**Background**

Field teams who watch over a site or a search area need live pictures from above, from an aircraft that one person can carry, unfold and launch. We want a folding camera quadcopter with a tilting nose camera, satellite positioning, a video and control link, obstacle and ground sensing, and lamps.

**Goals**

- Hover for 20 minutes without payload.
- Carry a flat payload of 1 kg, up to 25 mm high, under the belly. Its plate has four M3 screws on 60 x 45 mm and needs power and a serial line.
- With that payload, full thrust must be at least 1.6 times the weight.
- Tilt the camera 60° up and 60° down from level, with the main view clear.
- Fold, unfold and change the battery by hand, without tools and with the payload and propellers left on.

**Constraints**

- Volume: 2,000 aircraft a year.
- Mass ready to fly, without payload: 3.5 kg at most.
- In flight: 750 mm wide at most over the propeller tips. Standing: 270 mm high at most, antennas included.
- Folded, with propellers fitted: within 600 x 310 mm in plan.
- An open arm must withstand a 100 N push by hand at its outer end.
- It flies and stands in rain, and is sometimes landed hard.
- The control on the aircraft that enables and stops the rotors must be at least 90 mm from any rotor disc.
- The maker assembles and tests in its own workshop. Outside suppliers offer castings, forgings, composites, printed parts, machining, rubber, sheet metal, plastics, electronics and cable sets.

## Design

**What the aircraft has to survive**

I estimate 3.04 kg ready to fly, against a first mass budget of 2.7 kg, and use the heavier figure here. Three load cases size the arms:

- Flight: 18 N per rotor at full throttle, 153 mm from the fold axis, gives 2.8 N m.
- Hand: 100 N at the motor gives 15.3 N m at the fold.
- Hard landing: I assume 5 g on one leg with payload, taken at the rotor axis. 4.04 kg x 9.81 x 5 = 198 N, or 30 N m at the fold.

**Lift, endurance and folded size**

1. *Propellers of 10 inches.* Hover takes an estimated 490 W. Ideal hover power rises as the diameter falls, so 8-inch propellers would need about 612 W. The same battery would then last 17 minutes.

2. *Twelve 21700 cells, six in series and two in parallel.* They hold 21.6 V x 10 Ah = 216 Wh. Using 80% gives 173 Wh / 490 W = 21 minutes. Six cells would save 420 g and cut hover to about 392 W, but last only 13 minutes.

3. *All arms fold astern.* Folding the front arms ahead and the rear ones astern would make the aircraft 2 x (84 + 153 + 127) = 728 mm long with the blades fore and aft. Laid across, the blades would make it 409 mm wide. Instead the rear arms turn 60° until they lie parallel to the body, and the front ones turn 105° to lie outside them. Folded size is 512 x 273 mm.

4. *Arms swept 30° from the cross axis.* The inner edges of the rotor discs stay about 81 mm from the centre line, clear of the view straight ahead.

**Arms that fold without play**

5. *Two 2 mm plates of 6061 carry the arms; the shells carry none of their load.* A load-bearing shell split at the arms' height would loosen their roots whenever it is opened. Each 7075 root fork has a rib between the plates, which stand 25 mm apart, with two 3 mm dowels in each plate. The outer dowel sits in a round hole. The inner one has a slot along the arm, so their spacing can vary.
   - Hand load: 100 N x 204 mm / 17.5 mm between the dowels, shared by two plates, puts 583 N on an outer dowel. Over 3 x 1.7 mm that is 114 MPa.
   - Hard landing: 198 N x 187 mm / 27 mm = 1.37 kN, or 268 MPa, just under the sheet's yield of about 276 MPa. With only 3% in hand on an assumed 5 g, a drop test must show whether the plates need to be thicker.

6. *A hinge for turning and a collar for locking.* A spring pin 15 mm from the fold axis with 0.05 mm of play would let the motor move 0.5 mm. I use an M25 x 1.5 collar whose 10° cone wedges over the fork's tips. Five turns back, 7.5 mm, free the fold. Three nested disc springs of 330 N each squeeze the hinge and hold a folded arm by friction.

7. *Carbon tubes, 20 x 18 mm.* In the hard landing the bending stress at the inner socket's mouth is 20.6 N m / 270 mm³ = 76 MPa. Tubes are bonded and cross-pinned into metal ends.

8. *One speed controller on each arm.* A central unit would send three phase leads over every fold. Here one 5 mm harness, with two power leads and the throttle wire, passes over the collar.

**Battery, payload and eyes**

9. *The battery slides in from the tail.* Loading from below would mean removing the payload at each change. The plug floats on soft mounts, a groove and tooth allow only one way up, and a plunger latches the lid. The plunger always springs back: a type that a quarter turn holds open could be left like that and let the pack shake loose in flight. Changing the pack takes both hands, one on the knob and one on the pack.

10. *Payload on the battery tray.* Four inserts in bosses reach through the belly to 33 mm above the ground.

11. *Direct-drive camera tilt on three rubber dampers.* There are no gears to add backlash. The nose's opening runs 14.5 mm back into the brow and 10.5 mm into the sill, 30 mm wide. With an opening in the front wall alone, the brow would block the main axis above about 49° up, and at 60° down the sill would cut off the view from about 11° below the axis.
   - The main lens sees 51° x 30°, so it needs 15° above and below its axis.
   - At 60° up the obstacle sensor comes nearest. Measured along the lens's axis, it lies 10.6 mm ahead of the glass and 3.4 mm above its top edge, or 17.8°. The lamp block is 20 mm long; at 22 mm it would leave only 10.5°.

12. *Satellite receiver in a mast.* It sits about 100 mm above the power board; under the roof it would have less than 40 mm.

13. *Rain and cooling.* Air enters a forehead slot over a gutter that drains outward. It leaves through hooded slots in the tail, lower than the boards on the upper plate.

**What each axis needs and gets**

| Axis | Needs | Gets |
|---|---|---|
| Arm fold | about 0.3 N m for the arm's weight | about 0.7 N m of friction, to be tested |
| Rotor | 0.13 N m in hover, 0.18 with payload | 0.2 rated, 0.32 peak |
| Camera tilt | 0.0015 N m of unbalance | 0.018 rated |
| Antenna | 0.004 N m of weight | 0.1 of friction |

**Making 2,000 a year**

- Injection moulding for the plastic pieces of our own design: PA6-GF30 for shells, snout, bulkhead and cradle; ASA for covers, mast and bezel; PC-ABS V0 round the cells; opal PC for lamp lenses. Most walls are drafted by 0.6° or 1°.
- Plates: laser-cut. Dowel holes and slots follow on the mill in one set-up, because they aim the arms.
- Forks, tongues, collars and leg sockets: turned, then milled or drilled as needed.
- Motor mounts, finned lamp block and heat spreader: milled and anodised. Casting may suit 8,000 mounts a year better; I accept that for now.
- Camera yoke and harness panels: laser-cut 5052; the yoke is also bent.
- Bought: motors, propellers, speed controllers, cells, camera, radio, computer, sensors, antennas, tubes, feet, hinge pins, bushes, springs and latch.

**Leads**

- Two 10 AWG leads run from the battery plug to the power board, and four harnesses go out to the arms.
- The navigation lamps' leads run inside the tubes and plug in below the hinges.
- Every lead to a cover has its own plug and 60 mm to spare.
- A held press of the roof button sets or clears a latch that gates the throttle signals.

**Order of assembly and service**

1. Bond and pin the arms in a jig, with the collar already on its tongue.
2. Screw forks, tray, spacers and bulkhead to the lower plate; hang the camera.
3. Close with the upper plate and tighten the forks.
4. Fit power board, flight controller, computer, heat spreader and fan.
5. Fit the lower shell, then the upper one with its mast, then nose and snout.
6. Pin each arm, draw up its springs, plug in its leads and only then clamp its cover.
7. Fit antennas, test with bare motors, then fit propellers and battery.

An arm comes off once its cover, plugs and hinge pin are removed; the chassis stays closed.

**Check against the brief**

| Target | Verdict |
|---|---|
| 20 minutes in hover | 21 calculated; to be tested |
| 1 kg payload, 25 mm high | Room (33 mm under the bosses), power and serial line met; strength of the tray and its screws to be tested |
| Thrust 1.6 times weight | 72 N / 39.6 N = 1.8 at 21.6 V; below about 20 V it falls under 1.6, and a part-used pack gets there, as its cells drop up to 2 V at full throttle. Motors of a higher KV are needed, then a test |
| Camera ±60°, view clear | Clear as drawn: the main lens needs 15° each way from its axis, and has 17.8° above it at 60° up and over 35° below it at 60° down. Tolerances and damper movement have yet to be fitted into the 3.4 - 10.6 x tan 15° = 0.6 mm left |
| No tools for folding or battery | Drawn so: fluted collars and a sprung knob, with payload and propellers left on; hand forces to be tested |
| 3.5 kg | 3.04 kg estimated; to be weighed |
| 750 mm wide, 270 mm high | Met: about 670, and 244 with antennas upright |
| Folded 600 x 310 mm | Met: 512 x 273 with the antennas upright |
| 100 N on an arm | To be tested; the lower plate has little margin, so the stress in its 6 mm braces has to be calculated first |
| Rain, hard landing | Open: to be tested once the points below are settled |
| Stop control 90 mm from discs | Met: about 102 from the button's edge |
| 2,000 a year | Processes suit it; not costed |

Weak spots that stay open:

- At 60° down only the axes of the two smaller lenses are clear; the sill cuts off most of the lower half of their fields. I must ask the buyer whether that matters.
- Rain falls through the gap in the brow onto the camera. The camera is sealed, but drops on its lenses can blur the picture. They need a water-repellent coating, which isn't in the model yet.
- Motor current can reach 4 x 23 = 92 A, and the battery plug is rated at 90 A, so full throttle is for bursts, whose length the flight controller must limit.
- The motors have only varnish against water; a rainproof type must be specified.
- After a hard landing the rim of the lower hinge hole may bed in, so the folds must be checked for play. The pressure there needs a sum, and the hole a steel bush if it yields.
- The arm covers' snap is light and needs a deeper undercut, and the moulds' shut-offs and sharp corners need the toolmaker's review.

design.py (build123d, millimetres) builds the pieces and their assembly, and ends with product, the parts list, where each made piece names the folder of its shop programs. Its other words: bodies: what moves as one, the first standing still; joins: how the copies of a body hold; joints: a tree, each at 0 in the pose drawn; stops: copies that meet at the end of a range; cables: drawn only; order: each copy with the way it comes from, and how far; show: about six seconds of the product at work; bends: pressed aside as the other moves; yearly: how many are made in a year; spec: the ratings, loads, sizes and flows of such a product; drives: what moves each axis; tools: tool points with their payload; balances: it walks, flies, swims or balances. Part 1 of 4:

FILE: design.py
import math
from functools import cache

from build123d import *


# ---------------------------------------------------------------- layout
# x is across, the nose points to -y. Corners run front right, front left, rear left, rear right, as seen from ahead.
CORNERS = [(1, -1), (-1, -1), (-1, 1), (1, 1)]
ROOT_X, ROOT_Y, ARM_Z = 67, 78, 102
ARM, FOLD_AT = 165, 12  # from an arm's root to its rotor axis and to its fold axis
SWEEP, DIHEDRAL = 30, 2
FRONT_FOLD, REAR_FOLD = 105, 90 - SWEEP  # all arms fold astern, the front ones along the flanks and outside the rear ones

# ---------------------------------------------------------------- fuselage
WALL, DRAFT, DEEP_DRAFT = 1.8, 1, 0.6
NOSE_Y, WIDEST_Y, TAIL_Y = -106, -50, 100
BELLY_Z, SEAM_Z, ROOF_Z = 35, 110, 161
HALF_WIDTH = 67
TAPER = 1 / 15  # each flank draws in towards the tail
SECTION = [(38, 44), (73, 74), (73, 128.5), (43, ROOF_Z)]  # the octagon's chamfers at its widest, run on past the flank
PROFILE = [(-83, 44), (-108, 70), (-108, 133.5), (-86, ROOF_Z), (84, ROOF_Z), (102, 140), (102, 44)]  # the slopes of nose and tail, likewise
FACET, FACET_BEVEL = 14, 0.8  # the corner facets stand square to the arms, this far inside their roots; depth of the bevel round the front ones
SNOUT_Y, SNOUT_Z, BELLY_Y, BELLY_H = -123, 50, -86, 24  # the chin stays behind the camera's downward view
SNOUT = [(22, SNOUT_Y), (44, BELLY_Y)]
BELLY = [SNOUT[1], (38, TAIL_Y + 2)]
SKID, SKID_Y = [(22, 0), (39, 3), (41.5, 0)], (-83, -61)  # under the right corner: x, drop
BLISTER = [(51, 1, 48, -8, 18), (55.5, 0.4, 57, -8.5, 18.5), (62, 0, 60, -9, 19), (71, 0, 60.5, -10, 20)]  # z, share of the wall in z, x, from and to in y
BLISTER_SCREW, BLISTER_FACE, PANEL_PILOT = (58.8, 5, 59.4), (6.5, 0, -3), 1.8  # its place, the way it faces and its hole
SHOULDER, SHOULDER_Y = [(55.6, 134), (55.8, 146), (58.5, 148.5), (63.2, 143.3), (63.4, 134)], (-50, -30)  # raised pad under each antenna
LAP, SEAM_GAP = 2, 0.15  # step joint between the shells
INTAKE_W, INTAKE_Z = 25, (150, 156)
GUTTER_Y, GUTTER_WALL, GUTTER_FALL = -80, 1.2, 0.1  # behind the intake
OUTLET_X, OUTLET_Z, OUTLET_H, HOOD, DRAIN_D = (20, 33), (91, 97, 103), 2.4, 2.8, 8  # hooded air outlets in the upright tail, lower than any board; drain in the belly
AIR_SLOTS, AIR_SLOT_TOP, PORT_V, PORT_Z, PORT_D = (3, 7, 11), -37, 32, -37.5, 5  # in the front facets: across the arm, from the seam
SMALL_BOSS, LARGE_BOSS = (7, 3.5, 4), (9, 5, 5)  # diameter, hole and length, for M2.5 and M4 inserts
BOSS_PLAY, BOND_PLAY = 0.8, 0.4  # on the diameter, where a piece goes over a boss or has a part bonded in
NICHE_V, NICHE_TOP = (-7.5, 12), 16.5  # over each root: across the arm towards the nearer end of the body, above the seam
HARNESS_Z, LOOP_Z, LOOP_V = 11.5, -21.5, 12  # where leads pass a facet: above the seam; below the arm's axis, and a second one beside it
HARNESS_V = 7  # a harness leaves its niche so far towards the nearer end of the body, on the outside of a front arm's fold
GROMMET_HOLE, GROMMET_SLOT, GROMMET_FLANGE, GROMMET_PANEL, HARNESS_D, TIE_AT = 7, 6, 9.5, 1.5, 5, -7.5
LEAD_SOCKET_HOLE, LEAD_SOCKET_OUT, LEAD_SOCKET_IN, LEAD_PLUG_L = 5.3, 5, 6, 15  # M5 circular connectors, IEC 61076-2-105
ANTENNA_AT, ANTENNA_LEAN = (51.5, -41, 154.5), 45  # so far back that a rod laid level stays outside the rotor's disc
KNUCKLE_TURN = 30  # each antenna is tightened on its jack with its knuckle turned so far, so that a lowered rod swings astern, away from the front blades
ANTENNA_BOSS, ANTENNA_PIVOT, ANTENNA_TIP, ANTENNA_D = 12, 15.5, 97, 13  # along the rod, from the shell
JACK_HOLE, JACK_SEAT, COLLAR_FLOOR = 6.5, 4.6, 1  # hole for an SMA bulkhead jack
STROBE_AT, STROBE_SEAT, STROBE_D, STROBE_STEM = (-40, 10), 162.5, 9, 6
BUTTON_Y, BUTTON_SINK, BUTTON_WELL, BUTTON_HOLE = -48, 2, 18, 12.2  # motor-enable button, sunk in the roof 110 from the nearest rotor disc

# Mast rows: z; y of front, shoulder, hip and back; half widths at front, sides and back
DOME = [(ROOF_Z, 18, 45, 66, 84, 1, 35, 26), (168, 28, 50, 68, 84, 1, 29.5, 22), (172.5, 42, 57, 72, 84, 1, 22, 17), (174.5, 46, 59, 73, 84, 1, 21, 16)]
DOME_ROOM = [(ROOF_Z, 22, 46, 65.3, 82.3, 1, 32.6, 24.7), (166.7, 30, 50.2, 67, 82.2, 1, 28.2, 21.2), (171, 43, 57, 71, 82.1, 1, 20.8, 16.2), (172.7, 46.8, 59.4, 72.2, 82, 1, 19.6, 15)]
MAST_HEAD = (92, 100, 124, 132, 11, 18, 11)
MAST_SEAM, MAST_TOP, RECEIVER_Z, MAST_RIDGE = 227, 237, 224, 2  # front and back fall away from the joint of the halves by so many degrees
STEM = [(175, 53, 62, 76, 83, 3, 14, 6), (180, 57, 66, 77, 85, 2.5, 11.5, 5), (214, 90, 99, 110, 118, 2.5, 11, 5), (222, *MAST_HEAD), (MAST_SEAM, *MAST_HEAD)]
CAP = [(MAST_SEAM, *MAST_HEAD), (231, *MAST_HEAD), (MAST_TOP, 97, 103, 121, 127, 8, 12.5, 8)]
CAP_ROOM, CAP_SPIGOT = [(MAST_SEAM - 3, *MAST_HEAD), (231.5, *MAST_HEAD), (MAST_TOP - WALL, 95, 102, 122, 129, 9, 14.5, 9)], 2.5
RECEIVER_Y = (MAST_HEAD[0] + MAST_HEAD[3]) / 2
MAST_SCREWS = [(s * 14, y) for s in (1, -1) for y in (58, 77)]
MAST_LEAD_Y, MAST_LEAD_D = 68, 10
CAP_SCREW, CAP_TAB = (90.2, 218), (94.3, 98.5)  # y and z of the screw under the head; from and to in y

# ---------------------------------------------------------------- nose
BEZEL = [(28, 66), (34, 78), (34, 130)]
BEZEL_Y, CHEEK_Y, BEZEL_TOP = -141, -150, BEZEL[-1][1]
RECESS_W, RECESS_Z, CHEEK_T = 47, (74, 124), 2.8
VIEW_HALF, VIEW_EDGES = 15, (-130.5, -126.5)  # half width of the gaps in sill and brow, and how far back they run, clear of the main lens's field at both ends of the tilt
SILL = [(BEZEL_Y, 72), (-125, 60)]  # it is raked back under the camera's view
SILL_SCREW_Y, SILL_LUG, SILL_LUG_Z = -110, (3, -113), (67.9, 72.3)  # half width and end of the lug on the lower shell
LUG_Y, BOSS_Y = -127, NOSE_Y - SMALL_BOSS[2]
BROW_SCREWS = [(s * 28.5, 133) for s in (1, -1)]
BRACKET_W, BRACKET_TOOTH = 11, (-117, -113)  # the tooth hooks into the bezel's roof
BRACKET = [(LUG_Y, 0), (BRACKET_TOOTH[0], 0), (BRACKET_TOOTH[0], -WALL), (BRACKET_TOOTH[1], -WALL), (BRACKET_TOOTH[1], 0), (BOSS_Y, 0), (BOSS_Y, 7.5), (NOSE_Y - 0.5, 9), (NOSE_Y - 0.5, 13),
           (-111, 13), (-115, 9), (LUG_Y + 5, 9), (LUG_Y, 7)]  # y, height over the bezel
SENSOR_X, SENSOR_H, SENSOR_EYE, SENSOR_OUTLET = (5.5, 22.5), 13, (17, 4), (13, 17)  # the obstacle sensor beside the fins; x and height of its eye, and of its lead's outlet
SENSOR_SCREW_X, SENSOR_WAY = (9, 19), (27.5, 124.5)
FIN_X, FIN_W, FIN_L, FIN_H, FIN_BEVEL = -7.5, 25, 20, 17.5, 4.5
FIN_SLOTS, FIN_PITCH, FIN_GAP, FIN_DEPTH = 8, 2.8, 1.5, 5
FIN_Y = NOSE_Y - 0.5 - FIN_L / 2
FIN_SCREW_X, FIN_THREAD, FIN_LAMP_Z, FIN_LAMP_SEAT, FIN_LAMP_BORE = 8, 6, 8, 6, (5.1, 6)
CHIN_T, CHIN_Z, CHIN_SCREW_X, CHIN_LAMP_D = 5, 42.5, 11.5, 9
CHIN_WALL, CHIN_SEAT = 4, SNOUT_Y - 2.5
FLOW_Y, FLOW_HOLE = -104, 9
SNOUT_LEAD_X, SNOUT_LEAD_Z, PLUG_WAY_D = 32, 41.5, 6.5  # holes that pass a lead with its plug
TILT_Y, TILT_Z, TILT_RANGE = -124, 97, 60
CRADLE, CRADLE_FRONT, CRADLE_BACK = 18, -16, 14  # half its width and height; its faces from the tilt axis
CAMERA, CAMERA_SCREW, CRADLE_ROOM = 15, 13, (16.95, 16.4)  # half the width and height of the cradle's mouth
LENSES = [(0, 5, 13), (-7, -8, 9), (6, -8, 11)]  # x, z, diameter
LENS_FRONTS = (6, 4, 4)
FACE_SCREWS = [*[(sx * CAMERA_SCREW, z) for sx in (1, -1) for z in (CAMERA_SCREW, 0, -CAMERA_SCREW)], (8.5, CAMERA_SCREW)]  # x, z
TILT_MOTOR_D, TILT_MOTOR_T, ROTOR_PCD, STATOR_PCD = 28, 9, 13, 16
YOKE_T, YOKE_R, YOKE_BACK, YOKE_Z = 2, 2, 30, (-9, 13)
YOKE_IN, YOKE_EYES = CRADLE + TILT_MOTOR_T, (11, 7)
IDLER_D, IDLER_SEAT = 7, 7.03  # a 683 bearing, bonded in
DAMPERS = [(15, 8), (-15, 8), (0, -3)]  # x, z from the tilt axis
DAMPER_L, DAMPER_HOLE = 6, 4
LEAD_HOLES, YOKE_LEAD_D, YOKE_SLOT, ARCH_W = [(-19, -3), (19, -3)], 5.5, 3, 8  # x, z; slotted in the yoke and open in the bulkhead, so that leads go in with their plugs on
COIL_R, CAMERA_LEAD_D = 6.5, 1.6  # the camera's lead lies loosely round the idler's boss

# ---------------------------------------------------------------- chassis and electrics
PLATE_T, FORK_H = 2, 25
LOWER_Z, UPPER_Z = ARM_Z - FORK_H / 2 - PLATE_T, ARM_Z + FORK_H / 2  # the plates' undersides
DECK_Z = UPPER_Z + PLATE_T
PLATE_HALF, LOWER_ENDS, UPPER_ENDS = 56, (-88, 84), (-101, 93)
BRACE_HALF, BRACE_W = 36, 6
POSTS = [(s * x, y) for s in (1, -1) for x, y in ((47, -25), (44, 35))]
BROW_POSTS = [(24, -96), (-24, -96)]
POST_UP, POST_DOWN, POST_SEAT = 30, 25, 1.5
BULKHEAD_Y = TILT_Y + YOKE_BACK + DAMPER_L
BULKHEAD_POSTS = [(s * 29, BULKHEAD_Y + 4) for s in (1, -1)]
TRAY_SCREWS = [(sx * 39.5, sy * 45) for sx, sy in CORNERS]
PAYLOAD_INSERTS, PAYLOAD_BOSS, PAYLOAD_Z = [(sx * 30, sy * 22.5) for sx, sy in CORNERS], 8.5, BELLY_Z - 2  # four M3 on 60 x 45
LEAD_X, LEAD_Y, LEAD_WAY_D = 49, 50, 9
LEAD_WAYS, GIMBAL_WAY = [(sx * LEAD_X, sy * LEAD_Y) for sx, sy in CORNERS], (45, -8)
CLINCH_HOLE, BOARD_T, BOARD_R = 4.2, 1.6, 3
STACK = [(sx * 15.25, sy * 15.25) for sx, sy in CORNERS]  # the 30.5 mm M3 pattern of flight stacks
POWER_W, POWER_L, POWER_Z = 76, 66, UPPER_Z + 6
BATTERY_PADS, ARM_PADS, WIRE_PITCH = (7, -27), (29, 27), 6
POWER_SOCKETS = {"link": (34.5, 0), "strobe": (-34.5, 7.2), "head lamp": (-34.5, -7.2), "landing lamp": (-34.5, 0), "computer": (-5, 29), "radio": (-18.6, -29), "tilt": (19.8, -29), "payload": (15, 29)}
LAMP_SOCKET = (34.5, 15)
STACK_POST, SOFT_MOUNT = 12, 2
FLIGHT_W, FLIGHT_Z = 44, POWER_Z + BOARD_T + STACK_POST + SOFT_MOUNT
FLIGHT_SOCKETS = {"link": (18.5, 0), "range": (-18.5, -5), "flow": (-7, -18.5), "button": (0.5, -18.5), "gimbal": (7.5, -18.5), "mast": (-5, 18.5), "computer": (6, 18.5), "radio": (-18.5, 5)}
RADIO_Y, RADIO_H = -63, 12
RADIO_SCREWS = [(sx * 14, sy * 19) for sx, sy in CORNERS]
COMPUTER_Y, COMPUTER_W, COMPUTER_L, COMPUTER_H = 64, 40, 55, 4.6
CARRIER_W, SOCKET_X, SOCKET_H = 54, 24, 4.2  # the carrier's upright JST GH sockets stand beside the heat spreader
COMPUTER_SOCKETS = {"supply": (-SOCKET_X, -19, 6), "fan": (-SOCKET_X, 5, 2), "flight": (SOCKET_X, -21, 3), "radio": (SOCKET_X, -10, 6), "payload": (SOCKET_X, 2, 3), "obstacle": (SOCKET_X, 13, 4)}  # x, y, contacts
PAD_T, PAD_GAP = 1.5, 1.2  # the thermal pad as sold, and squeezed by 20%
COMPUTER_SCREWS = [(sx * 16.5, sy * 24) for sx, sy in CORNERS]
SINK_BASE, SINK_FIELD, SINK_FINS, SINK_SLOTS, SINK_PITCH, SINK_GAP, SINK_SIDE_R = 2.5, 31, 8, 6, 3, 2, 3.5
SINK_CLEAR = (SINK_SLOTS - 1) * SINK_PITCH / 2 + SINK_GAP / 2  # half the width between the fan's posts
SINK_Z = POWER_Z + COMPUTER_H
FAN_Z, FAN_T = SINK_Z + SINK_BASE + SINK_FINS, 10
FAN_SCREWS = [(sx * 12, sy * 12) for sx, sy in CORNERS]

# ---------------------------------------------------------------- battery, 6S2P of 21700 cells
CELL_D, CELL_L, CELL_PITCH, STRAP_T, STRAP_W, STRAP_WINDOW = 21.6, 70.6, 22.6, 0.3, 12, 11
HOLDER_W, HOLDER_T, HOLDER_IN, CHANNEL_D = 19, 8, 6, 8  # each holder keeps four cells 1 apart, and guides the leads between them
PACK_Z, PACK_WALL, PACK_R, CELL_PLAY, END_PLATE_T, END_PLATE_H = 62.4, 1.3, 2.5, 0.3, 2, 32.6  # case and tray widen upwards by their draft; their sizes hold at PACK_Z
PACK_HALF, PACK_H = CELL_PITCH + CELL_D / 2 + CELL_PLAY + PACK_WALL, CELL_PITCH + CELL_D + 2 * (CELL_PLAY + PACK_WALL)
PACK_FRONT, CELLS_Y, PACK_BACK = -62, -45.2, 99.3
PACK_FLOOR, PACK_RIM = PACK_Z - PACK_H / 2, PACK_Z + PACK_H / 2 - PACK_WALL
PACK_VENTS, PACK_VENT_PITCH, PACK_VENT = 5, 27, (21, 4)
KEY_X, KEY_W, KEY_H, KEY_PLAY = CELL_PITCH / 2, 3, 3, 0.5  # groove under the case and tooth on the tray: the pack goes in only one way up
PLUG_Z, PLUG_L, PLUG_SCREW_X, PLUG_FLANGE, SOCKET_FLANGE_T, SOFT_HOLE = 53, 13, 16, (20, 7), 2.5, 4.3
OVERTRAVEL = 1  # from the latched pack to its stops on the tray
PLUG_Y = PACK_FRONT - OVERTRAVEL - PLUG_L
TRAY_WALL, TRAY_PLAY, DOOR_PLAY, TRAY_BACK, TRAY_RAIL, TRAY_NOSE = 1.6, 0.7, 0.6, 70, 45, 66  # the last two: tops of its rails and of its front
TRAY_FRONT, TRAY_SPRUE = PLUG_Y - SOFT_MOUNT - TRAY_WALL, (0, -22.5, 6)  # x, y and diameter of the hole that takes the sprue away
FOAM_W, FOAM_L, FOAM_T, STOP_FOAM_T, STOP_FOAM_GAP = 8, 24, 2, 5, 3.5  # the pads as sold; all are squeezed by 30%
SIDE_FOAM_T, TOP_FOAMS, STOP_FOAM_X, FOAM_Z = 1, (-40, 40), 26, 68
LID_LEAD_IN, LID_NOSE = 2, 0.6  # length of the bevel that takes the lid under the top pads, and the edge that it leaves
GRIP = [(30, PACK_BACK + 0.4), (30, 121), (24, 127)]  # the lid's tab, with a hole for a finger on each side of the ramp
FINGER_D, FINGER_AT, RAMP_HALF, RAMP_Y = 17, (17.5, 112.5), 7, (101.5, 110, 121, 124.5)
CATCH_Y, CATCH_Z, CATCH_H, CATCH_SCREW_X, CATCH_SCREW_Z = 115, 105.5, 10, 12, 100.5
PLUNGER_D, PLUNGER_THREAD, PLUNGER_PIN, PLUNGER_LIFT = 8, 15, 4, 4
KEEPER_Z, KEEPER_HOLE = CATCH_Z - PLUNGER_THREAD - 0.6, 4.6  # the pin enters the lid by 3.4 and lifts clear by 0.6; the stop pads press the hole's front against it

# ---------------------------------------------------------------- arms: x runs out along the arm from its root
ROOT_D, ROOT_BACK, ROOT_FACE, NECK_D, NECK_FLARE = 29, -13.3, -11, 20, (24, -7)  # the flange on the facet, and the round neck with the diameter and end of its flare
FORK_GAP, FORK_STOP, FORK_TIP, HINGE_Z = 8.04, 13, 31, 0.8  # the slot's wall stands so far behind the fold axis; the hinge's middle lies so far above the root's
NOTCH_PLAY, PLATE_INSIDE = 0.5, 17
FORK_NOTCH = (-6.5, 6.5)
FORK_SCREWS, FORK_DOWELS, FORK_END, FORK_RIB, FORK_FILLET = (-27, -33.5), (-21.5, -39), -42.5, 7.5, 4.5
FORK_WEB, FORK_PRONG = 18, 7  # behind the web the rib is slotted
FORK_DOWEL_D, FORK_DOWEL_L, PLATE_DOWEL_HOLE = 3, 8, 3.02  # the dowels carry an arm's loads into the plates
PLATE_DOWEL_SLOT = 3.5  # a fork's outer dowel places it; the inner one only aims it, in a slot of this length along the arm
FORK_DOWEL_SEAT = 2.98  # press fit for the m6 dowels and stop pins
PIN_D, PIN_L, PIN_PLAY, PIN_HEAD, PIN_HEAD_H, PIN_SEAT, HINGE_WASHER_T = 5, 18, 0.02, 9, 1.5, 10.5, 0.8
SPRING_SEAT, WASHER_SEAT = 8, 9  # the spot faces on the cheeks, above and below the hinge's middle
DISCS, DISC_D, DISC_T, DISC_FREE, DISC_FITTED = 3, 10, 0.5, 0.75, 0.56  # nested disc springs under the pin's head squeeze the cheeks onto the bushes, each with 330 N
DISC_LEVELS = [SPRING_SEAT + k * DISC_T for k in range(DISCS)]
BUSH_D, BUSH_L, BUSH_FLANGE, BUSH_FLANGE_T, BUSH_LEAD_IN, EDGE = 6, 3.5, 10, 0.5, 0.5, 0.3  # 100 N at the motor puts 0.9 kN on the two bushes, 30 MPa
BLADE_T, BLADE_END, TAIL_R, HEEL_V, TAIL_FILLET = 7, 34, 6.5, 4, 2.2
STOP_PIN_AT, STOP_PIN_L, STOP_PIN_Z = 9, 12, -10.4  # behind the fold axis, in the rear forks
LOCK_D, LOCK_END_D, LOCK_FROM, LOCK_TO, LOCK_BORE = 30, 27.6, 27, 45, 20.5  # the fluted locking collar
FLUTES, FLUTE_D, FLUTE_DEPTH = 16, 3, 0.8
LOCK_THREAD, LOCK_PITCH, LOCK_TURNS, LOCK_RELIEF = 25, 1.5, 5, 3  # M25 x 1.5; five turns free the fork
CONE_L, CONE_ANGLE = 4.5, 10  # the collar's cone wedges over the tips of the fork's cheeks
LOCK_TRAVEL = LOCK_TURNS * LOCK_PITCH
THREAD_FROM, THREAD_TO = LOCK_FROM + CONE_L + LOCK_TRAVEL, LOCK_TO + LOCK_TRAVEL
TUBE_D, TUBE_BORE, TUBE_FROM, TUBE_L = 20, 18, 41, 94
SOCKET_D, SOCKET_BORE, SOCKET_DEPTH, MOUNT_DEPTH = 23, 20.2, 20, 19  # 0.1 of bond line round a 20 mm tube
SOCKET_MOUTH = TUBE_FROM + SOCKET_DEPTH
TONGUE_WAY, LEAD_EXIT, LEAD_D, SLEEVE_L = 4, 22, 4.5, 5.5  # way for the lamp's lead, along the tongue and out of its flank
DOWEL_D, DOWEL_SEAT, DOWEL_WAY, DOWELS = 2, 1.98, 2.2, (57, 121)  # pressed into the fittings, free in the tube; they back up the bond
SEAT_Z, MOUNT_T, MOUNT_PLATE, MOUNT_D, MOUNT_HALF, MOUNT_NECK, MOUNT_HOLE = 6, 10, 2.5, 39, 13, -27, 9
LENS_X, LAMP_SLOT, LAMP_SLOT_FROM, LAMP_SLOT_Z = 10, 5, -22, 2.5
POCKET_X, POCKET_V, POCKET_W = (-22, -14), 7.7, 7.5
SIDE_SCREW_X, SIDE_THREAD = -2, 5
LAMP_D, LAMP_L, LAMP_Z, LENS_WALL, LENS_HALVES = 5, 6, SEAT_Z - (MOUNT_T + MOUNT_PLATE) / 2, 1.5, (16.4, 13.5)
MOTOR_PCD, MOTOR_D, MOTOR_H = 19, 38, 33  # four M3 on a 19 mm circle, the base of 31-size motors
MOTOR_SCREWS = [(sx * MOTOR_PCD / 8 ** 0.5, sy * MOTOR_PCD / 8 ** 0.5) for sx, sy in CORNERS]
PROP_R, HUB_D, HUB_H, SHAFT_L = 127, 17, 11, 16.5
HUB = [(1, 38), (2, 40), (6, 40), (HUB_H, 30)]  # the oblong hub: z, length along the blades
PROP_CAP = [(8, 0), (8, 1.8), (6.2, 4.4), (5, 5)]  # its low cap nut: radius, z
BLADE_ROWS = [(6, 12, 25, 0.6), (18, 17, 30, 0.3), (43, 24, 25, 0.12), (80, 21, 14, 0.09), (110, 14, 10, 0.08), (PROP_R, 5, 9, 0.12)]  # radius, chord, pitch angle, thickness share
FLANGE_D, FLANGE_T, COLLAR_D, COLLAR_L, PLUG_D, LEG_PLUG, SPIGOT_L = 26, 2, 13, 4, 7.8, 18, 2
LEG_D, LEG_BORE, LEG_L = 10, 8, 88
FOOT_D, FOOT_H, FOOT_RIM, FOOT_FLOOR = 23, 23, 8, 9.5
COVER_FROM, COVER_TO, COVER_TOP, COVER_WALL, SKIRT_Z, HOOD_Z = 47, 126, 19, 1.4, 4, 12  # its hood clears the collar as this is unscrewed
CLIP_FROM, CLIP_Z, OUTER_FROM, RING_D = THREAD_TO + 0.5, -3.5, 115, 26
CLAMP_V, CLAMP_GAP, CLAMP_SEAT = 14.8, 0.6, -3
CLAMP_AT = (OUTER_FROM + COVER_TO) / 2
COVER_EDGE = [(0, HOOD_Z), (CLIP_FROM + 0.3, HOOD_Z), (CLIP_FROM + 0.6, CLIP_Z), (SOCKET_MOUTH - 0.5, CLIP_Z), (SOCKET_MOUTH - 0.2, SKIRT_Z), (OUTER_FROM + 0.1, SKIRT_Z),
              (OUTER_FROM + 0.3, CLAMP_GAP / 2), (ARM, CLAMP_GAP / 2)]  # its lower edge, on which the mould parts
ESC_FROM, ESC_L, ESC_TOP, ARM_PLUG_Z, ARM_PLUG_L = 70, 43, 15.5, 17.4, 8  # the controller on the tube, and the MR30 plug in its end
HUMP = [(COVER_TOP, 51, 85, 8.5), (COVER_TOP + 3.5, 56, 80, 6)]  # z, from and to in x, half width
HARNESS_WAY = [(7, COVER_FROM - 1), (4.5, SOCKET_MOUTH)]  # half width and x of a funnel, in which the harness swings freely as the arm folds
POD = [(66, -8), (66.2, -15), (90, -24.5), (135, -24.5), (138, -8)]
POD_TAIL = [(134, -8), (134, -22), (136, -22), (139, -15), (148, -9.5), (148, -8)]
POD_HALF, POD_TAIL_HALF, POD_WALL, FINDER_X, FINDER_Z, POD_SCREW_X = 11, 6, 1.5, 98, -30, 114

ADD, CUT, KEEP = Mode.ADD, Mode.SUBTRACT, Mode.INTERSECT


# ================================================================ features
def peg(d, start, end, mode=ADD):
    """A round boss between two points."""
    way = Vector(end) - Vector(start)
    add(Solid.make_cylinder(d / 2, way.length, Plane(start, z_dir=way)), mode=mode)


def bore(d, start, end):
    peg(d, start, end, CUT)


def drafted(d, start, end, mode=ADD, slope=None):
    """A round boss or hole that widens by the draft from start to end."""
    way = Vector(end) - Vector(start)
    add(Solid.make_cone(d / 2, d / 2 + way.length * (slope or SLOPE), way.length, Plane(start, z_dir=way)), mode=mode)


def pad(xs, ys, zs, mode=ADD):
    """A block between three pairs of faces."""
    low, size = [min(v) for v in (xs, ys, zs)], [abs(b - a) for a, b in (xs, ys, zs)]
    add(Solid.make_box(*size, Plane(low)), mode=mode)


def lead_in(d, at, into, size=EDGE):
    """Breaks the mouth of a hole at 45 degrees."""
    add(Solid.make_cone(d / 2 + size, d / 2, size, Plane(at, z_dir=into)), mode=CUT)


def both(half):
    """A closed outline from its right half."""
    return [*half, *[(-x, y) for x, y in reversed(half)]]


def outline(plane, points, inset=0):
    with BuildSketch(plane) as sketch:
        Polygon(*points, align=None)
        if inset:
            offset(amount=-inset, kind=Kind.INTERSECTION)
    return sketch.sketch


def plane_at(axis, level):
    return {"x": Plane.YZ.offset(level), "y": Plane.XZ.offset(-level), "z": Plane.XY.offset(level)}[axis]


def prism(axis, points, ends, mode=ADD, inset=0):
    """An outline (y, z), (x, z) or (x, y) extruded along x, y or z."""
    extrude(outline(plane_at(axis, ends[0]), points, inset), amount=ends[1] - ends[0], dir=[float(axis == a) for a in "xyz"], mode=mode)


def tapered(axis, points, ends, slope=None, inset=0):
    """A prism that narrows by the draft from its first end to its second."""
    lean = abs(ends[1] - ends[0]) * (slope or SLOPE)
    return Solid.make_loft([outline(plane_at(axis, end), points, inset + more).face().outer_wire() for end, more in zip(ends, (0, lean))], ruled=True)


def oblong(us, vs):
    (u0, u1), (v0, v1) = sorted(us), sorted(vs)
    return [(u0, v0), (u1, v0), (u1, v1), (u0, v1)]


def span(half, middle=0):
    return middle - half, middle + half


def turned(profile):
    """A piece revolved about z from (radius, z) points."""
    with BuildPart() as piece:
        revolve(outline(Plane.XZ, profile), Axis.Z)
    return piece.part


def sleeve(outer, inner, z0, z1):
    return turned([(inner / 2, z0), (outer / 2, z0), (outer / 2, z1), (inner / 2, z1)])


def polar(radius, angle):
    return radius * math.cos(math.radians(angle)), radius * math.sin(math.radians(angle))


def facet_x(y, inside):
    """Half the width at y between lines that stand square to the arms, so far inside their roots."""
    c, s = polar(1, SWEEP)
    return ROOT_X + ((ROOT_Y - abs(y)) * s - inside) / c


def facet_y(x, inside):
    c, s = polar(1, SWEEP)
    return ROOT_Y + ((ROOT_X - x) * c - inside) / s


def facing(at, way):
    """The place whose z points along way."""
    return Plane(at, z_dir=way).location


HEADINGS = [math.degrees(math.atan2(sy * math.tan(math.radians(SWEEP)), sx)) for sx, sy in CORNERS]
HANDS = [sx * sy for sx, sy in CORNERS]  # 1: the rotor turns anticlockwise from above, and the nearer end of the body lies on the arm's +y side
SENSES = [sx for sx, sy in CORNERS]  # 1: the arm folds anticlockwise from above
FOLDS = [FRONT_FOLD if sy < 0 else REAR_FOLD for sx, sy in CORNERS]
ROOTS = [Pos(sx * ROOT_X, sy * ROOT_Y, ARM_Z) * Rot(0, 0, a) for (sx, sy), a in zip(CORNERS, HEADINGS)]
ARMS = [root * Rot(0, -DIHEDRAL, 0) for root in ROOTS]
MOUNTS = [arm * Pos(ARM, 0, 0) for arm in ARMS]
MOTORS = [mount * Pos(0, 0, SEAT_Z) for mount in MOUNTS]
HINGES = [root * Pos(FOLD_AT, 0, HINGE_Z) for root in ROOTS]
LEVEL = Rot(0, DIHEDRAL, 0)  # the root as its arm sees it: hinge and chassis stay level while the arm rises
CATCH = Pos(0, CATCH_Y, CATCH_Z)
ANTENNAS = [Pos(s * ANTENNA_AT[0], *ANTENNA_AT[1:]) * Rot(0, s * ANTENNA_LEAN, 0) for s in (1, -1)]
KNUCKLES = [place * Rot(0, 0, s * KNUCKLE_TURN) for s, place in zip((1, -1), ANTENNAS)]
STROBE = Pos(*STROBE_AT, STROBE_SEAT)
SLOPE, DEEP_SLOPE, CONE_SLOPE = [math.tan(math.radians(a)) for a in (DRAFT, DEEP_DRAFT, CONE_ANGLE)]
UPPER_FACETS, LOWER_FACETS = [[root * Pos(-FACET, 0, SEAM_Z - ARM_Z) * Rot(0, lean, 0) for root in ROOTS] for lean in (-DRAFT, DRAFT)]
PANELS = [facet * Pos(-WALL - GROMMET_PANEL / 2, 0, 0) * Rot(0, 0, 90 * hand) * Rot(90, 0, 0) * Pos(0, 0, -GROMMET_PANEL / 2) for facet, hand in zip(UPPER_FACETS, HANDS)]
PORTS = [facet * facing((0, hand * PORT_V, PORT_Z), (1, 0, 0)) for facet, hand in zip(LOWER_FACETS[:2], HANDS)]
# Sockets under the hinges: four for the navigation lamps, then the range finder's and the payload's
LEAD_SOCKETS = [LOWER_FACETS[k] * facing((0, v, ARM_Z + LOOP_Z - SEAM_Z), (1, 0, 0)) for k, v in ((0, 0), (1, 0), (2, 0), (3, 0), (1, -LOOP_V), (3, LOOP_V))]
BLISTER_SCREWS = [facing((s * BLISTER_SCREW[0], *BLISTER_SCREW[1:]), (s * BLISTER_FACE[0], *BLISTER_FACE[1:])) for s in (1, -1)]
BEZEL_BACK = NOSE_Y + 4  # where its section holds
SILL_SCREW = Pos(0, BEZEL_BACK, BEZEL[0][1]) * Rot(-DEEP_DRAFT, 0, 0) * Pos(0, SILL_SCREW_Y - BEZEL_BACK, 0) * Rot(180, 0, 0)
FLOW = Pos(0, BELLY_Y, BELLY_Z) * Rot(-DEEP_DRAFT, 0, 0) * Pos(0, FLOW_Y - BELLY_Y, WALL)
BUTTON = Pos(0, BUTTON_Y, ROOF_Z - BUTTON_SINK)
GIMBAL = Pos(0, TILT_Y, TILT_Z)
EYE = GIMBAL * Pos(0, CRADLE_FRONT + 2, 0) * Rot(90, 0, 0)


# ================================================================ fuselage
def bevel_planes(body, heading):
    """Across the edges where a front facet meets the flank and its two chamfers."""
    way = Vector(*polar(1, heading))
    facets = [face for face in body.faces() if face.normal_at().dot(way) > 0.99]
    sides = [face for face in body.faces() if face.normal_at().X * way.X > 0.4 and abs(face.normal_at().Y) < 0.1]
    edges = [(edge, facet, side) for facet in facets for side in sides for edge in side.edges() if any(edge.is_same(other) for other in facet.edges())]
    return [Plane(edge.center(), z_dir=facet.normal_at() + side.normal_at()).offset(-FACET_BEVEL) for edge, facet, side in edges]


@cache
def hull(inset=0):
    """The faceted body, or the room so far inside it."""
    flanks = [(HALF_WIDTH - TAPER * (y - WIDEST_Y), y) for y in (NOSE_Y, TAIL_Y)]
    facets = [(facet_x(y, FACET), y) for y in (-120, 0, 120)]
    plans = [outline(Plane.XY.offset(SEAM_Z), both(plan), inset) for plan in (flanks, facets)]
    with BuildPart() as body:
        octagon = outline(Plane.XZ.offset(120), both([(x + TAPER * (WIDEST_Y + 120), z) for x, z in SECTION]), inset)
        extrude(octagon, amount=240, dir=(-TAPER, 1, 0))
        extrude(octagon, amount=240, dir=(TAPER, 1, 0), mode=KEEP)
        prism("x", PROFILE, (-80, 80), KEEP, inset)
        for plan in plans:
            extrude(plan, amount=80, both=True, taper=DRAFT, mode=KEEP)
        for plane in [plane for heading in HEADINGS[:2] for plane in bevel_planes(body.part, heading)]:
            split(bisect_by=plane, keep=Keep.BOTTOM)
        extrude(outline(Plane.XY.offset(BELLY_Z + inset), both(BELLY), inset), amount=BELLY_H, taper=-DRAFT)
        for plan in plans:
            extrude(plan, amount=80, both=True, taper=DRAFT, mode=KEEP)
    return body.part


def post_seat(x, y, z, way):
    """The boss where a shell sits on the end of a post: a socket for the hexagon, a floor and a well for the screw."""
    with BuildPart() as boss:
        drafted(9.6, (x, y, z - way * 3), (x, y, z + way * 30))
        add(hull(WALL / 2), mode=KEEP)
    add(boss.part)
    drafted(7, (x, y, z), (x, y, z - way * 8), CUT)
    bore(3.4, (x, y, z), (x, y, z + way * POST_SEAT))
    drafted(6.4, (x, y, z + way * POST_SEAT), (x, y, z + way * 30), CUT)


def insert_boss(x, z, face, way, d, hole, length):
    """A boss on the outside of an end wall, for a heat-set insert; it also locates what is screwed to it."""
    drafted(d, (x, face + way * length, z), (x, face - way * 1.5, z))
    bore(hole, (x, face + way * length, z), (x, face - way * 4, z))


def notch(place, across, start, end):
    """A cut through a corner facet, from its closed end at the height start; it widens by the draft towards end."""
    flare, (v0, v1) = SLOPE * abs(end - start), sorted(across)
    return place * Solid.extrude(outline(Plane.YZ.offset(-WALL - 1), [(v0, start), (v1, start), (v1 + flare, end), (v0 - flare, end)]).face(), (WALL + 2, 0, 0))


def fork_notches():
    return [notch(facet, FORK_NOTCH, LOWER_Z + PLATE_T - NOTCH_PLAY - SEAM_Z, LAP + 1) for facet in LOWER_FACETS]


def niches():
    """Over each root, for its harness."""
    return [notch(facet, [hand * v for v in NICHE_V], NICHE_TOP, -1) for facet, hand in zip(UPPER_FACETS, HANDS)]


def air_slots():
    """Three in each front facet; they run out into the chamfer below."""
    return [notch(facet, (hand * v, hand * (v + 2.2)), AIR_SLOT_TOP, AIR_SLOT_TOP - 26) for facet, hand in zip(LOWER_FACETS[:2], HANDS) for v in AIR_SLOTS]


def gimbal_opening():
    front = (NOSE_Y - 1, NOSE_Y + WALL + 1)
    pad((-YOKE_IN - 3, YOKE_IN + 3), front, (TILT_Z - 15, TILT_Z + 16), CUT)
    pad((-20, 20), front, (TILT_Z - 24, TILT_Z + 24), CUT)


INTAKE_FLOOR = [(y, INTAKE_Z[0] + GUTTER_FALL * (y + 95)) for y in (NOSE_Y, GUTTER_Y)]


def intake():
    prism("x", [*INTAKE_FLOOR, (GUTTER_Y, INTAKE_Z[1]), (NOSE_Y, INTAKE_Z[1])], (-INTAKE_W / 2, INTAKE_W / 2), CUT)


def gutter_length(grown, top):
    """The channel behind the intake, or the trough round it."""
    with BuildPart() as length:
        add(tapered("y", oblong(span(INTAKE_W / 2 + grown), (INTAKE_Z[0] - 5, top)), (GUTTER_Y - 16, GUTTER_Y + grown)))
        prism("x", [*[(y + grown, z - grown) for y, z in INTAKE_FLOOR], (GUTTER_Y + grown, ROOF_Z), (NOSE_Y, ROOF_Z)], span(INTAKE_W), KEEP)
    return length.part


def make_intake_gutter():
    """Behind the slot in the forehead: air goes on over its rim, and rain runs back out"""
    low, high = INTAKE_Z
    with BuildPart() as gutter:
        pad(span(INTAKE_W / 2 + GUTTER_WALL + 3), (NOSE_Y, GUTTER_Y), (low - 4.5, high + 1.8))  # the flange that it is bonded by
        add(hull(WALL + GUTTER_WALL), mode=CUT)
        add(gutter_length(GUTTER_WALL, high - 0.5))
        add(hull(WALL), mode=KEEP)
        add(gutter_length(0, high), mode=CUT)
    return gutter.part


def shoulder(side, inset):
    """A raised pad on the upper chamfer, or the hollow behind it."""
    front, back = SHOULDER_Y
    with BuildPart() as raised:
        prism("y", [(side * x, z) for x, z in SHOULDER], (front - 1, back + 1), inset=inset)
        extrude(outline(Plane.XY.offset(SHOULDER[0][1]), both([(70, front), (70, back)]), inset), amount=20, taper=DRAFT, mode=KEEP)
    return raised.part


@cache
def upper_moulding():
    with BuildPart() as rebate:
        add(hull(WALL / 2 - 0.1))
        pad((-80, 80), (-160, 160), (0, SEAM_Z + LAP + 0.3), KEEP)
    with BuildPart() as shell:
        add(hull())
        drafted(STROBE_D + 1.5, (*STROBE_AT, STROBE_SEAT), (*STROBE_AT, STROBE_SEAT - 10))
        add([shoulder(side, 0) for side in (1, -1)])
        add(hull(WALL), mode=CUT)
        add([shoulder(side, WALL) for side in (1, -1)], mode=CUT)
        pad((-80, 80), (-160, 160), (0, SEAM_Z + SEAM_GAP), CUT)
        add(rebate.part, mode=CUT)
        gimbal_opening()
        add(niches(), mode=CUT)
        for x, y in BROW_POSTS:
            drafted(9, (x, y, DECK_Z + POST_UP + POST_SEAT), (x, y, DECK_Z + POST_UP - 4.5))
        for x, y in POSTS + BROW_POSTS:
            post_seat(x, y, DECK_Z + POST_UP, 1)
        for x, z in BROW_SCREWS:
            insert_boss(x, z, NOSE_Y, -1, *SMALL_BOSS)
        with Locations(*ANTENNAS):
            add(turned([(0, -JACK_SEAT), (6, -JACK_SEAT), (8, -3), (9.8, -3), (7.4, -COLLAR_FLOOR), (0, -COLLAR_FLOOR)]))
        with Locations(BUTTON):
            drafted(BUTTON_WELL + 2 * WALL, (0, 0, -WALL), (0, 0, BUTTON_SINK))
            drafted(BUTTON_WELL, (0, 0, 0), (0, 0, BUTTON_SINK), CUT)
            bore(BUTTON_HOLE, (0, 0, -WALL), (0, 0, 0))
        drafted(STROBE_STEM + BOND_PLAY, (*STROBE_AT, STROBE_SEAT), (*STROBE_AT, STROBE_SEAT - 12), CUT)
        intake()
        bore(PLUG_WAY_D, (FIN_X, NOSE_Y - 1, BEZEL_TOP + FIN_LAMP_Z), (FIN_X, NOSE_Y + 8, BEZEL_TOP + FIN_LAMP_Z))
        bore(PLUG_WAY_D, (SENSOR_WAY[0], NOSE_Y - 1, SENSOR_WAY[1]), (SENSOR_WAY[0], NOSE_Y + 3, SENSOR_WAY[1]))
        for x, y in MAST_SCREWS:
            bore(3.2, (x, y, ROOF_Z - 3), (x, y, ROOF_Z))
    return shell.part


def make_upper_shell():
    with BuildPart() as shell:
        add(upper_moulding())
        with Locations(*ANTENNAS):
            bore(JACK_HOLE, (0, 0, -JACK_SEAT), (0, 0, 0))
        bore(MAST_LEAD_D, (0, MAST_LEAD_Y, ROOF_Z - 3), (0, MAST_LEAD_Y, ROOF_Z))
    return shell.part


def blister(side, inset):
    """A raised panel on the lower chamfer, or the hollow behind it."""
    outlines = [outline(Plane.XY.offset(z + lift * inset), [(side * x, y) for x, y in ((40, y0), (x1, y0), (x1, y1), (40, y1))], inset) for z, lift, x1, y0, y1 in BLISTER]
    return Solid.make_loft([s.face().outer_wire() for s in outlines], ruled=True)


def blister_boss(side):
    """Takes the panel's screw"""
    x, y, z = BLISTER_SCREW
    with BuildPart() as boss:
        extrude(outline(Plane.XY.offset(z - 10), [(side * u, y + v) for u, v in ((x - 6.5, -2.1), (x + 3, -2.1), (x + 3, 2.1), (x - 6.5, 2.1))][::side]), amount=14.5, taper=DRAFT)
        add(blister(side, WALL / 2), mode=KEEP)
    return boss.part


def gusset(x):
    """Braces the belly's front wall against the pull of a chin screw."""
    levels = ((BELLY_Z + WALL - 0.5, 0.7, BELLY_Y + 5.8), (CHIN_Z + 4.5, 0.5, BELLY_Y + WALL + 1))
    loft([outline(Plane.XY.offset(z), [(x - v, BELLY_Y + 1), (x + v, BELLY_Y + 1), (x + v, back), (x - v, back)]) for z, v, back in levels], ruled=True)


def outlet(side, z):
    """A slot in the tail under a hood that sheds rain."""
    (left, right), face, top = sorted(side * x for x in OUTLET_X), TAIL_Y - SLOPE * (SEAM_Z - z), z + OUTLET_H
    prism("x", [(face - 0.5, top), (face + HOOD, top), (face + HOOD, top + 0.8), (face - 0.5, top + 1.5)], (left - 1, right + 1))
    pad((left, right), (face - WALL - 1, face + 1), (z, top), CUT)


@cache
def lower_moulding():
    with BuildPart() as lip:
        add(hull(WALL / 2 + 0.1))
        pad((-80, 80), (-160, 160), (SEAM_Z - 1, SEAM_Z + LAP), KEEP)
    with BuildPart() as shell:
        add(hull())
        pad((-80, 80), (-160, 160), (SEAM_Z - SEAM_GAP, 200), CUT)
        add(lip.part)
        add([blister(side, 0) for side in (1, -1)])
        prism("y", [(x, BELLY_Z - drop) for x, drop in SKID], SKID_Y)
        add(hull(WALL), mode=CUT)
        add([blister(side, WALL) for side in (1, -1)], mode=CUT)
        add([blister_boss(side) for side in (1, -1)])
        prism("y", [(x - 0.8, BELLY_Z + WALL - drop) for x, drop in SKID], (SKID_Y[0] + WALL, SKID_Y[1] - WALL), CUT)
        gimbal_opening()
        add(fork_notches() + air_slots(), mode=CUT)
        for x, y in POSTS:
            post_seat(x, y, LOWER_Z - POST_DOWN, -1)
        add(tapered("y", oblong(span(SILL_LUG[0]), SILL_LUG_Z), (NOSE_Y + 1.5, SILL_LUG[1]), DEEP_SLOPE))
        for side in (1, -1):
            insert_boss(side * CHIN_SCREW_X, CHIN_Z, BELLY_Y, -1, *LARGE_BOSS)
            insert_boss(side * CATCH_SCREW_X, CATCH_SCREW_Z, TAIL_Y, 1, *SMALL_BOSS)
            for x in (side * CHIN_SCREW_X - 3.3, side * CHIN_SCREW_X + 3.3):
                gusset(x)
            for z in OUTLET_Z:
                outlet(side, z)
            bore(PLUG_WAY_D, (side * SNOUT_LEAD_X, BELLY_Y - 1, SNOUT_LEAD_Z), (side * SNOUT_LEAD_X, BELLY_Y + 3, SNOUT_LEAD_Z))
        with BuildSketch(Plane.XZ.offset(-TAIL_Y - 1)):  # battery door
            with Locations((0, PACK_Z)):
                RectangleRounded(2 * (PACK_HALF + DOOR_PLAY), PACK_H + 2 * DOOR_PLAY, 1)
        extrude(amount=6, mode=CUT)
        for x, y in PAYLOAD_INSERTS:
            bore(PAYLOAD_BOSS + BOSS_PLAY, (x, y, BELLY_Z), (x, y, BELLY_Z + WALL))
    return shell.part

def make_lower_shell():
    with BuildPart() as shell:
        add(lower_moulding())
        for d, depth, places in ((LEAD_SOCKET_HOLE, WALL + 1, LEAD_SOCKETS), (PORT_D, WALL + 1, PORTS), (PANEL_PILOT, 9, [*BLISTER_SCREWS, SILL_SCREW])):
            with Locations(*places):
                bore(d, (0, 0, -depth), (0, 0, 1))
        bore(DRAIN_D, (0, 0, BELLY_Z), (0, 0, BELLY_Z + WALL))
    return shell.part


def make_harness_panel():
    """Closes a niche from inside; x runs across the arm and y up from the seam. Its slot lets the shell lift off the harness."""
    left, right, low, high = NICHE_V[0] - 1, NICHE_V[1] + 2.5, DECK_Z - SEAM_Z + 0.4, NICHE_TOP + 3.5
    with BuildPart() as panel:
        with BuildSketch():
            with Locations(((left + right) / 2, (low + high) / 2)):
                RectangleRounded(right - left, high - low, 1.5)
            with Locations((HARNESS_V, HARNESS_Z)):
                Circle(GROMMET_HOLE / 2, mode=CUT)
                Rectangle(GROMMET_SLOT, HARNESS_Z, align=(Align.CENTER, Align.MAX), mode=CUT)
        extrude(amount=GROMMET_PANEL)
    return panel.part


def snout_body(inset=0):
    front = SNOUT_Y - CHIN_T
    with BuildPart() as body:
        prism("z", both([(SNOUT[0][0] - 3, front), *SNOUT, (SNOUT[1][0], BELLY_Y + 5)]), (BELLY_Z, SNOUT_Z), inset=inset)
        add(tapered("y", oblong(span(HALF_WIDTH), (BELLY_Z, SNOUT_Z)), (BELLY_Y, front), DEEP_SLOPE, inset), mode=KEEP)
    return body.part


@cache
def snout_room():
    with BuildPart() as room:
        add(snout_body(WALL))
        split(bisect_by=plane_at("y", SNOUT_Y - CHIN_T + CHIN_WALL), keep=Keep.BOTTOM)
        for x in span(CHIN_SCREW_X):  # pillars that take the screws' squeeze to the shell's bosses
            drafted(7, (x, BELLY_Y - LARGE_BOSS[2], CHIN_Z), (x, SNOUT_Y - CHIN_T, CHIN_Z), CUT, DEEP_SLOPE)
    return room.part


@cache
def snout_moulding():
    front = SNOUT_Y - CHIN_T
    with BuildPart() as snout:
        add(snout_body())
        add([snout_room(), hull()], mode=CUT)
        drafted(CHIN_LAMP_D + BOND_PLAY, (0, front + CHIN_WALL, CHIN_Z), (0, front, CHIN_Z), CUT, DEEP_SLOPE)
        for x in span(CHIN_SCREW_X):
            drafted(4.3, (x, BELLY_Y - LARGE_BOSS[2], CHIN_Z), (x, front, CHIN_Z), CUT, DEEP_SLOPE)
            bore(7.6, (x, front, CHIN_Z), (x, CHIN_SEAT, CHIN_Z))
    return snout.part


def make_snout():
    with BuildPart() as snout:
        add(snout_moulding())
        with Locations(FLOW):  # the flow camera looks down through it
            bore(FLOW_HOLE, (0, 0, -WALL - 1), (0, 0, 1))
    return snout.part


CATCH_FACE = TAIL_Y + SMALL_BOSS[2] + 2.5


@cache
def catch_moulding():
    """Carries the battery's index plunger. It lies on two bosses of the tail, and its feet keep it upright"""
    low, seat = CATCH_Z - CATCH_H, TAIL_Y + SMALL_BOSS[2]
    tail = TAIL_Y - SLOPE * (SEAM_Z - low)
    with BuildPart() as bracket:
        add(tapered("z", oblong(span(CATCH_SCREW_X + 4.5), (seat, CATCH_FACE)), (low, CATCH_Z), DEEP_SLOPE))
        for side in (1, -1):
            add(tapered("z", oblong((side * 4.3, side * 6.5), (tail, CATCH_Y)), (low, CATCH_Z)))
        drafted(13, (0, CATCH_Y, CATCH_Z), (0, CATCH_Y, low))
        drafted(PLUNGER_D + 0.2, (0, CATCH_Y, CATCH_Z), (0, CATCH_Y, low), CUT, DEEP_SLOPE)
    return bracket.part


def make_catch_bracket():
    with BuildPart() as bracket:
        add(catch_moulding())
        for x in span(CATCH_SCREW_X):
            bore(2.9, (x, TAIL_Y, CATCH_SCREW_Z), (x, CATCH_Y, CATCH_SCREW_Z))
    return bracket.part


ANTENNA_COLLAR = [(JACK_HOLE / 2, -COLLAR_FLOOR), (7, -COLLAR_FLOOR), (7, ANTENNA_BOSS), (5.6, ANTENNA_BOSS), (5, ANTENNA_BOSS - 0.6), (5, 0), (JACK_HOLE / 2, 0)]


def make_antenna_collar():
    return turned(ANTENNA_COLLAR)


def mast_section(front, shoulder, hip, back, nose, half, tail):
    fall = math.tan(math.radians(MAST_RIDGE))
    side = [(nose, front + fall * nose), (half, shoulder), (half, hip), (tail, back - fall * tail)]
    return [(0, front), *side, (0, back), *[(-x, y) for x, y in reversed(side)]]


def mast_loft(rows, inset=0, slope=0):
    sections = [outline(Plane.XY.offset(z), mast_section(*row), inset + slope * (z - rows[0][0])) for z, *row in rows]
    return Solid.make_loft([s.face().outer_wire() for s in sections], ruled=True)


@cache
def dome_room():
    with BuildPart() as room:
        add(mast_loft(DOME_ROOM))
        for x, y in MAST_SCREWS:
            drafted(6, (x, y, ROOF_Z), (x, y, STEM[0][0]), CUT)
    return room.part


def stem_room():
    return mast_loft([(DOME_ROOM[-1][0] - 0.5, *STEM[0][1:]), *STEM], WALL)


@cache
def make_right_mast_half():
    y, z = CAP_SCREW
    with BuildPart() as half:
        add(mast_loft(DOME + STEM))
        add([dome_room(), stem_room()], mode=CUT)
        add(tapered("x", oblong(span(8, RECEIVER_Y), (RECEIVER_Z - 1.5, RECEIVER_Z)), (16.5, 8), DEEP_SLOPE))  # ledge for the satellite receiver
        for u, v in MAST_SCREWS:
            drafted(2.15, (u, v, ROOF_Z + 10.5), (u, v, ROOF_Z), CUT, DEEP_SLOPE)
        peg(5, (0, y, z), (0, y + 1.8, z))
        add(tapered("x", oblong((y + 1.8, CAP_TAB[0] + 0.2), span(2.3, z)), (9, 0), DEEP_SLOPE) & mast_loft(STEM, WALL / 2))  # the cap's tab is drawn against it
        bore(2.5, (0, y, z), (0, CAP_TAB[1], z))
        split(bisect_by=Plane.YZ)
    return half.part


def make_left_mast_half():
    with BuildPart() as half:
        add(make_right_mast_half().mirror(Plane.YZ))
    return half.part


@cache
def cap_moulding():
    with BuildPart() as cap:
        add(mast_loft(CAP, slope=SLOPE))
        add(mast_loft([(MAST_SEAM - CAP_SPIGOT, *MAST_HEAD), CAP[0]], WALL + 0.2))
        add(mast_loft(CAP_ROOM, WALL + 1.2, SLOPE), mode=CUT)
        add(tapered("z", oblong(span(2.2), CAP_TAB), (CAP_ROOM[1][0] + 1.5, CAP_SCREW[1] - 2.2), DEEP_SLOPE))
        prism("x", [(CAP_TAB[0], CAP_ROOM[1][0]), (CAP_TAB[1], CAP_ROOM[1][0] + 1.5), (CAP_TAB[1], MAST_TOP - 1)], span(2.15))
    return cap.part


def make_mast_cap():
    with BuildPart() as cap:
        add(cap_moulding())
        bore(PANEL_PILOT, (0, CAP_TAB[0], CAP_SCREW[1]), (0, CAP_TAB[1], CAP_SCREW[1]))
    return cap.part


def bezel_body(inset=0):
    """Drafted towards its face, but for the outside of the roof, which carries the fittings."""
    half, top = BEZEL[-1]
    with BuildPart() as body:
        add(tapered("y", both([*BEZEL[:-1], (half, top if inset else top + 1)]), (BEZEL_BACK, BEZEL_Y), DEEP_SLOPE, inset))
        prism("z", both([(half - 4, BEZEL_Y), (half + 2, BEZEL_Y + 6), (half + 2, 0)]), (0, ROOF_Z), KEEP, inset)
        prism("x", [(BEZEL_Y, top), *SILL, (0, SILL[1][1]), (0, top)], span(HALF_WIDTH), KEEP, inset)
    return body.part


@cache
def bezel_moulding():
    cheek = [(BEZEL_Y + 1, TILT_Z - 17), (CHEEK_Y, TILT_Z - 11), (CHEEK_Y, TILT_Z + 16), (BEZEL_Y + 1, TILT_Z + 24)]
    with BuildPart() as cheeks:
        add([tapered("y", oblong((side * RECESS_W / 2, side * (RECESS_W / 2 + CHEEK_T)), RECESS_Z), (BEZEL_Y, CHEEK_Y)) for side in (1, -1)])
        prism("x", cheek, span(RECESS_W), KEEP)
    with BuildPart() as bezel:
        add(bezel_body())
        add([hull(), bezel_body(WALL)], mode=CUT)
        with BuildSketch(Plane.XZ.offset(-BEZEL_Y)):
            with Locations((0, sum(RECESS_Z) / 2)):
                RectangleRounded(RECESS_W, RECESS_Z[1] - RECESS_Z[0], 5)
        extrude(amount=-WALL, mode=CUT)
        for edge, zs in zip(VIEW_EDGES, ((SILL[1][1], RECESS_Z[0] + 2), (RECESS_Z[1] - 2, BEZEL_TOP + 2))):
            add(tapered("y", oblong(span(VIEW_HALF), zs), (BEZEL_Y - 1, edge), DEEP_SLOPE), mode=CUT)
        add(cheeks.part)
        for x, z in BROW_SCREWS:  # room for the shell's boss, and the notch for the bracket's tooth
            bore(SMALL_BOSS[0] + BOND_PLAY, (x, BOSS_Y - 0.3, z), (x, BEZEL_BACK, z))
            pad(span(BRACKET_W / 2 + 0.2, x), (BRACKET_TOOTH[0] - 0.3, BRACKET_TOOTH[1]), (BEZEL_TOP - WALL - 0.4, BEZEL_TOP), CUT)
        for x in (*span(FIN_SCREW_X, FIN_X), *SENSOR_SCREW_X):
            bore(2.9, (x, FIN_Y, BEZEL_TOP - 3), (x, FIN_Y, BEZEL_TOP))
        add(bezel_notch(), mode=CUT)
    return bezel.part


def make_nose_bezel():
    with BuildPart() as bezel:
        add(bezel_moulding())
        with Locations(SILL_SCREW):
            bore(2.5, (0, 0, 1), (0, 0, -WALL - 1))
    return bezel.part


def bezel_notch():
    """The obstacle sensor's lead goes in here"""
    return tapered("y", oblong(span(3, BEZEL[-1][0]), span(1.5, SENSOR_WAY[1] + 1)), (BEZEL_BACK, BOSS_Y - 1))


def make_brow_bracket():
    height = BROW_SCREWS[0][1] - BEZEL_TOP
    with BuildPart() as bracket:
        prism("x", BRACKET, span(BRACKET_W / 2))
        bore(2.9, (0, LUG_Y, height), (0, BOSS_Y, height))
    return bracket.part


def make_finned_block():
    front, back = -FIN_L / 2, FIN_L / 2
    with BuildPart() as block:
        prism("x", [(front, 0), (front, FIN_H - FIN_BEVEL), (front + FIN_BEVEL, FIN_H), (back, FIN_H), (back, 0)], (-FIN_W / 2, FIN_W / 2))
        with BuildSketch(Plane.XY.offset(FIN_H)):
            with GridLocations(FIN_PITCH, 0, FIN_SLOTS, 1):
                Rectangle(FIN_GAP, FIN_L)
        extrude(amount=-FIN_DEPTH, mode=CUT)
        bore(FIN_LAMP_BORE[0], (0, front, FIN_LAMP_Z), (0, back, FIN_LAMP_Z))
        bore(FIN_LAMP_BORE[1], (0, front + FIN_LAMP_SEAT, FIN_LAMP_Z), (0, back, FIN_LAMP_Z))
        for x in (FIN_SCREW_X, -FIN_SCREW_X):
            bore(2.5, (x, 0, 0), (x, 0, FIN_THREAD))
    return block.part


# ================================================================ chassis
def brace_window():
    tip = BRACE_W / math.sqrt(2)
    with BuildSketch() as window:
        Polygon((tip, 0), (BRACE_HALF, tip - BRACE_HALF), (BRACE_HALF, BRACE_HALF - tip), align=None)
        fillet(window.vertices(), 3)
    return window.sketch


def under_forks(places):
    return [tuple((root * Pos(u, 0, 0)).position)[:2] for root in ROOTS for u in places]


DOWEL_HOLES = under_forks(FORK_DOWELS[:1])
DOWEL_SLOTS = [Pos(x, y) * Rot(0, 0, a) for (x, y), a in zip(under_forks(FORK_DOWELS[1:]), HEADINGS)]


def chassis_plate(ends, windows, holes, braced=False):
    front, back = ends
    shoulder = facet_y(PLATE_HALF, PLATE_INSIDE)
    with BuildPart() as plate:
        with BuildSketch() as flat:
            Polygon(*both([(facet_x(front, PLATE_INSIDE), front), (PLATE_HALF, -shoulder), (PLATE_HALF, shoulder), (facet_x(back, PLATE_INSIDE), back)]), align=None)
            fillet(flat.vertices(), 3)
            for x0, x1, y0, y1 in windows:
                with Locations(((x0 + x1) / 2, (y0 + y1) / 2)):
                    RectangleRounded(abs(x1 - x0), y1 - y0, 3, mode=CUT)
            if braced:  # four triangles leave a cross that ties the diagonal arms together
                with PolarLocations(0, 4):
                    add(brace_window(), mode=CUT)
            for d, places in [(3.4, under_forks(FORK_SCREWS) + POSTS), (PLATE_DOWEL_HOLE, DOWEL_HOLES), (3.2, BULKHEAD_POSTS), (LEAD_WAY_D, LEAD_WAYS), *holes]:
                with Locations(*places):
                    Circle(d / 2, mode=CUT)
            with Locations(*DOWEL_SLOTS):
                SlotOverall(PLATE_DOWEL_SLOT, PLATE_DOWEL_HOLE, mode=CUT)
        extrude(amount=PLATE_T)
    return plate.part


def make_lower_plate():
    windows = [(-20, 20, -84.5, -72), (-26, 26, -66, -44), (-26, 26, 44, 77)]
    return chassis_plate(LOWER_ENDS, windows, [(3.2, TRAY_SCREWS)], braced=True)


CLINCHED = STACK + BROW_POSTS + [(x, COMPUTER_Y + y) for x, y in COMPUTER_SCREWS]


def make_upper_plate():
    windows = [(-9, 9, -88, -41), (-15, 15, -98, -91.5), (-11, 11, -35, -19), (-10, 10, -13, 30), (-11, 11, 43, 87),
               *[(s * x0, s * x1, y0, y1) for s in (1, -1) for x0, x1, y0, y1 in ((21, 37, -38, -3), (21, 37, 3, 33), (17, 28, 47, 81), (19, 27, -76, -46))]]
    return chassis_plate(UPPER_ENDS, windows, [(CLINCH_HOLE, CLINCHED), (LEAD_WAY_D, [GIMBAL_WAY]), (2.9, [(x, RADIO_Y + y) for x, y in RADIO_SCREWS])])
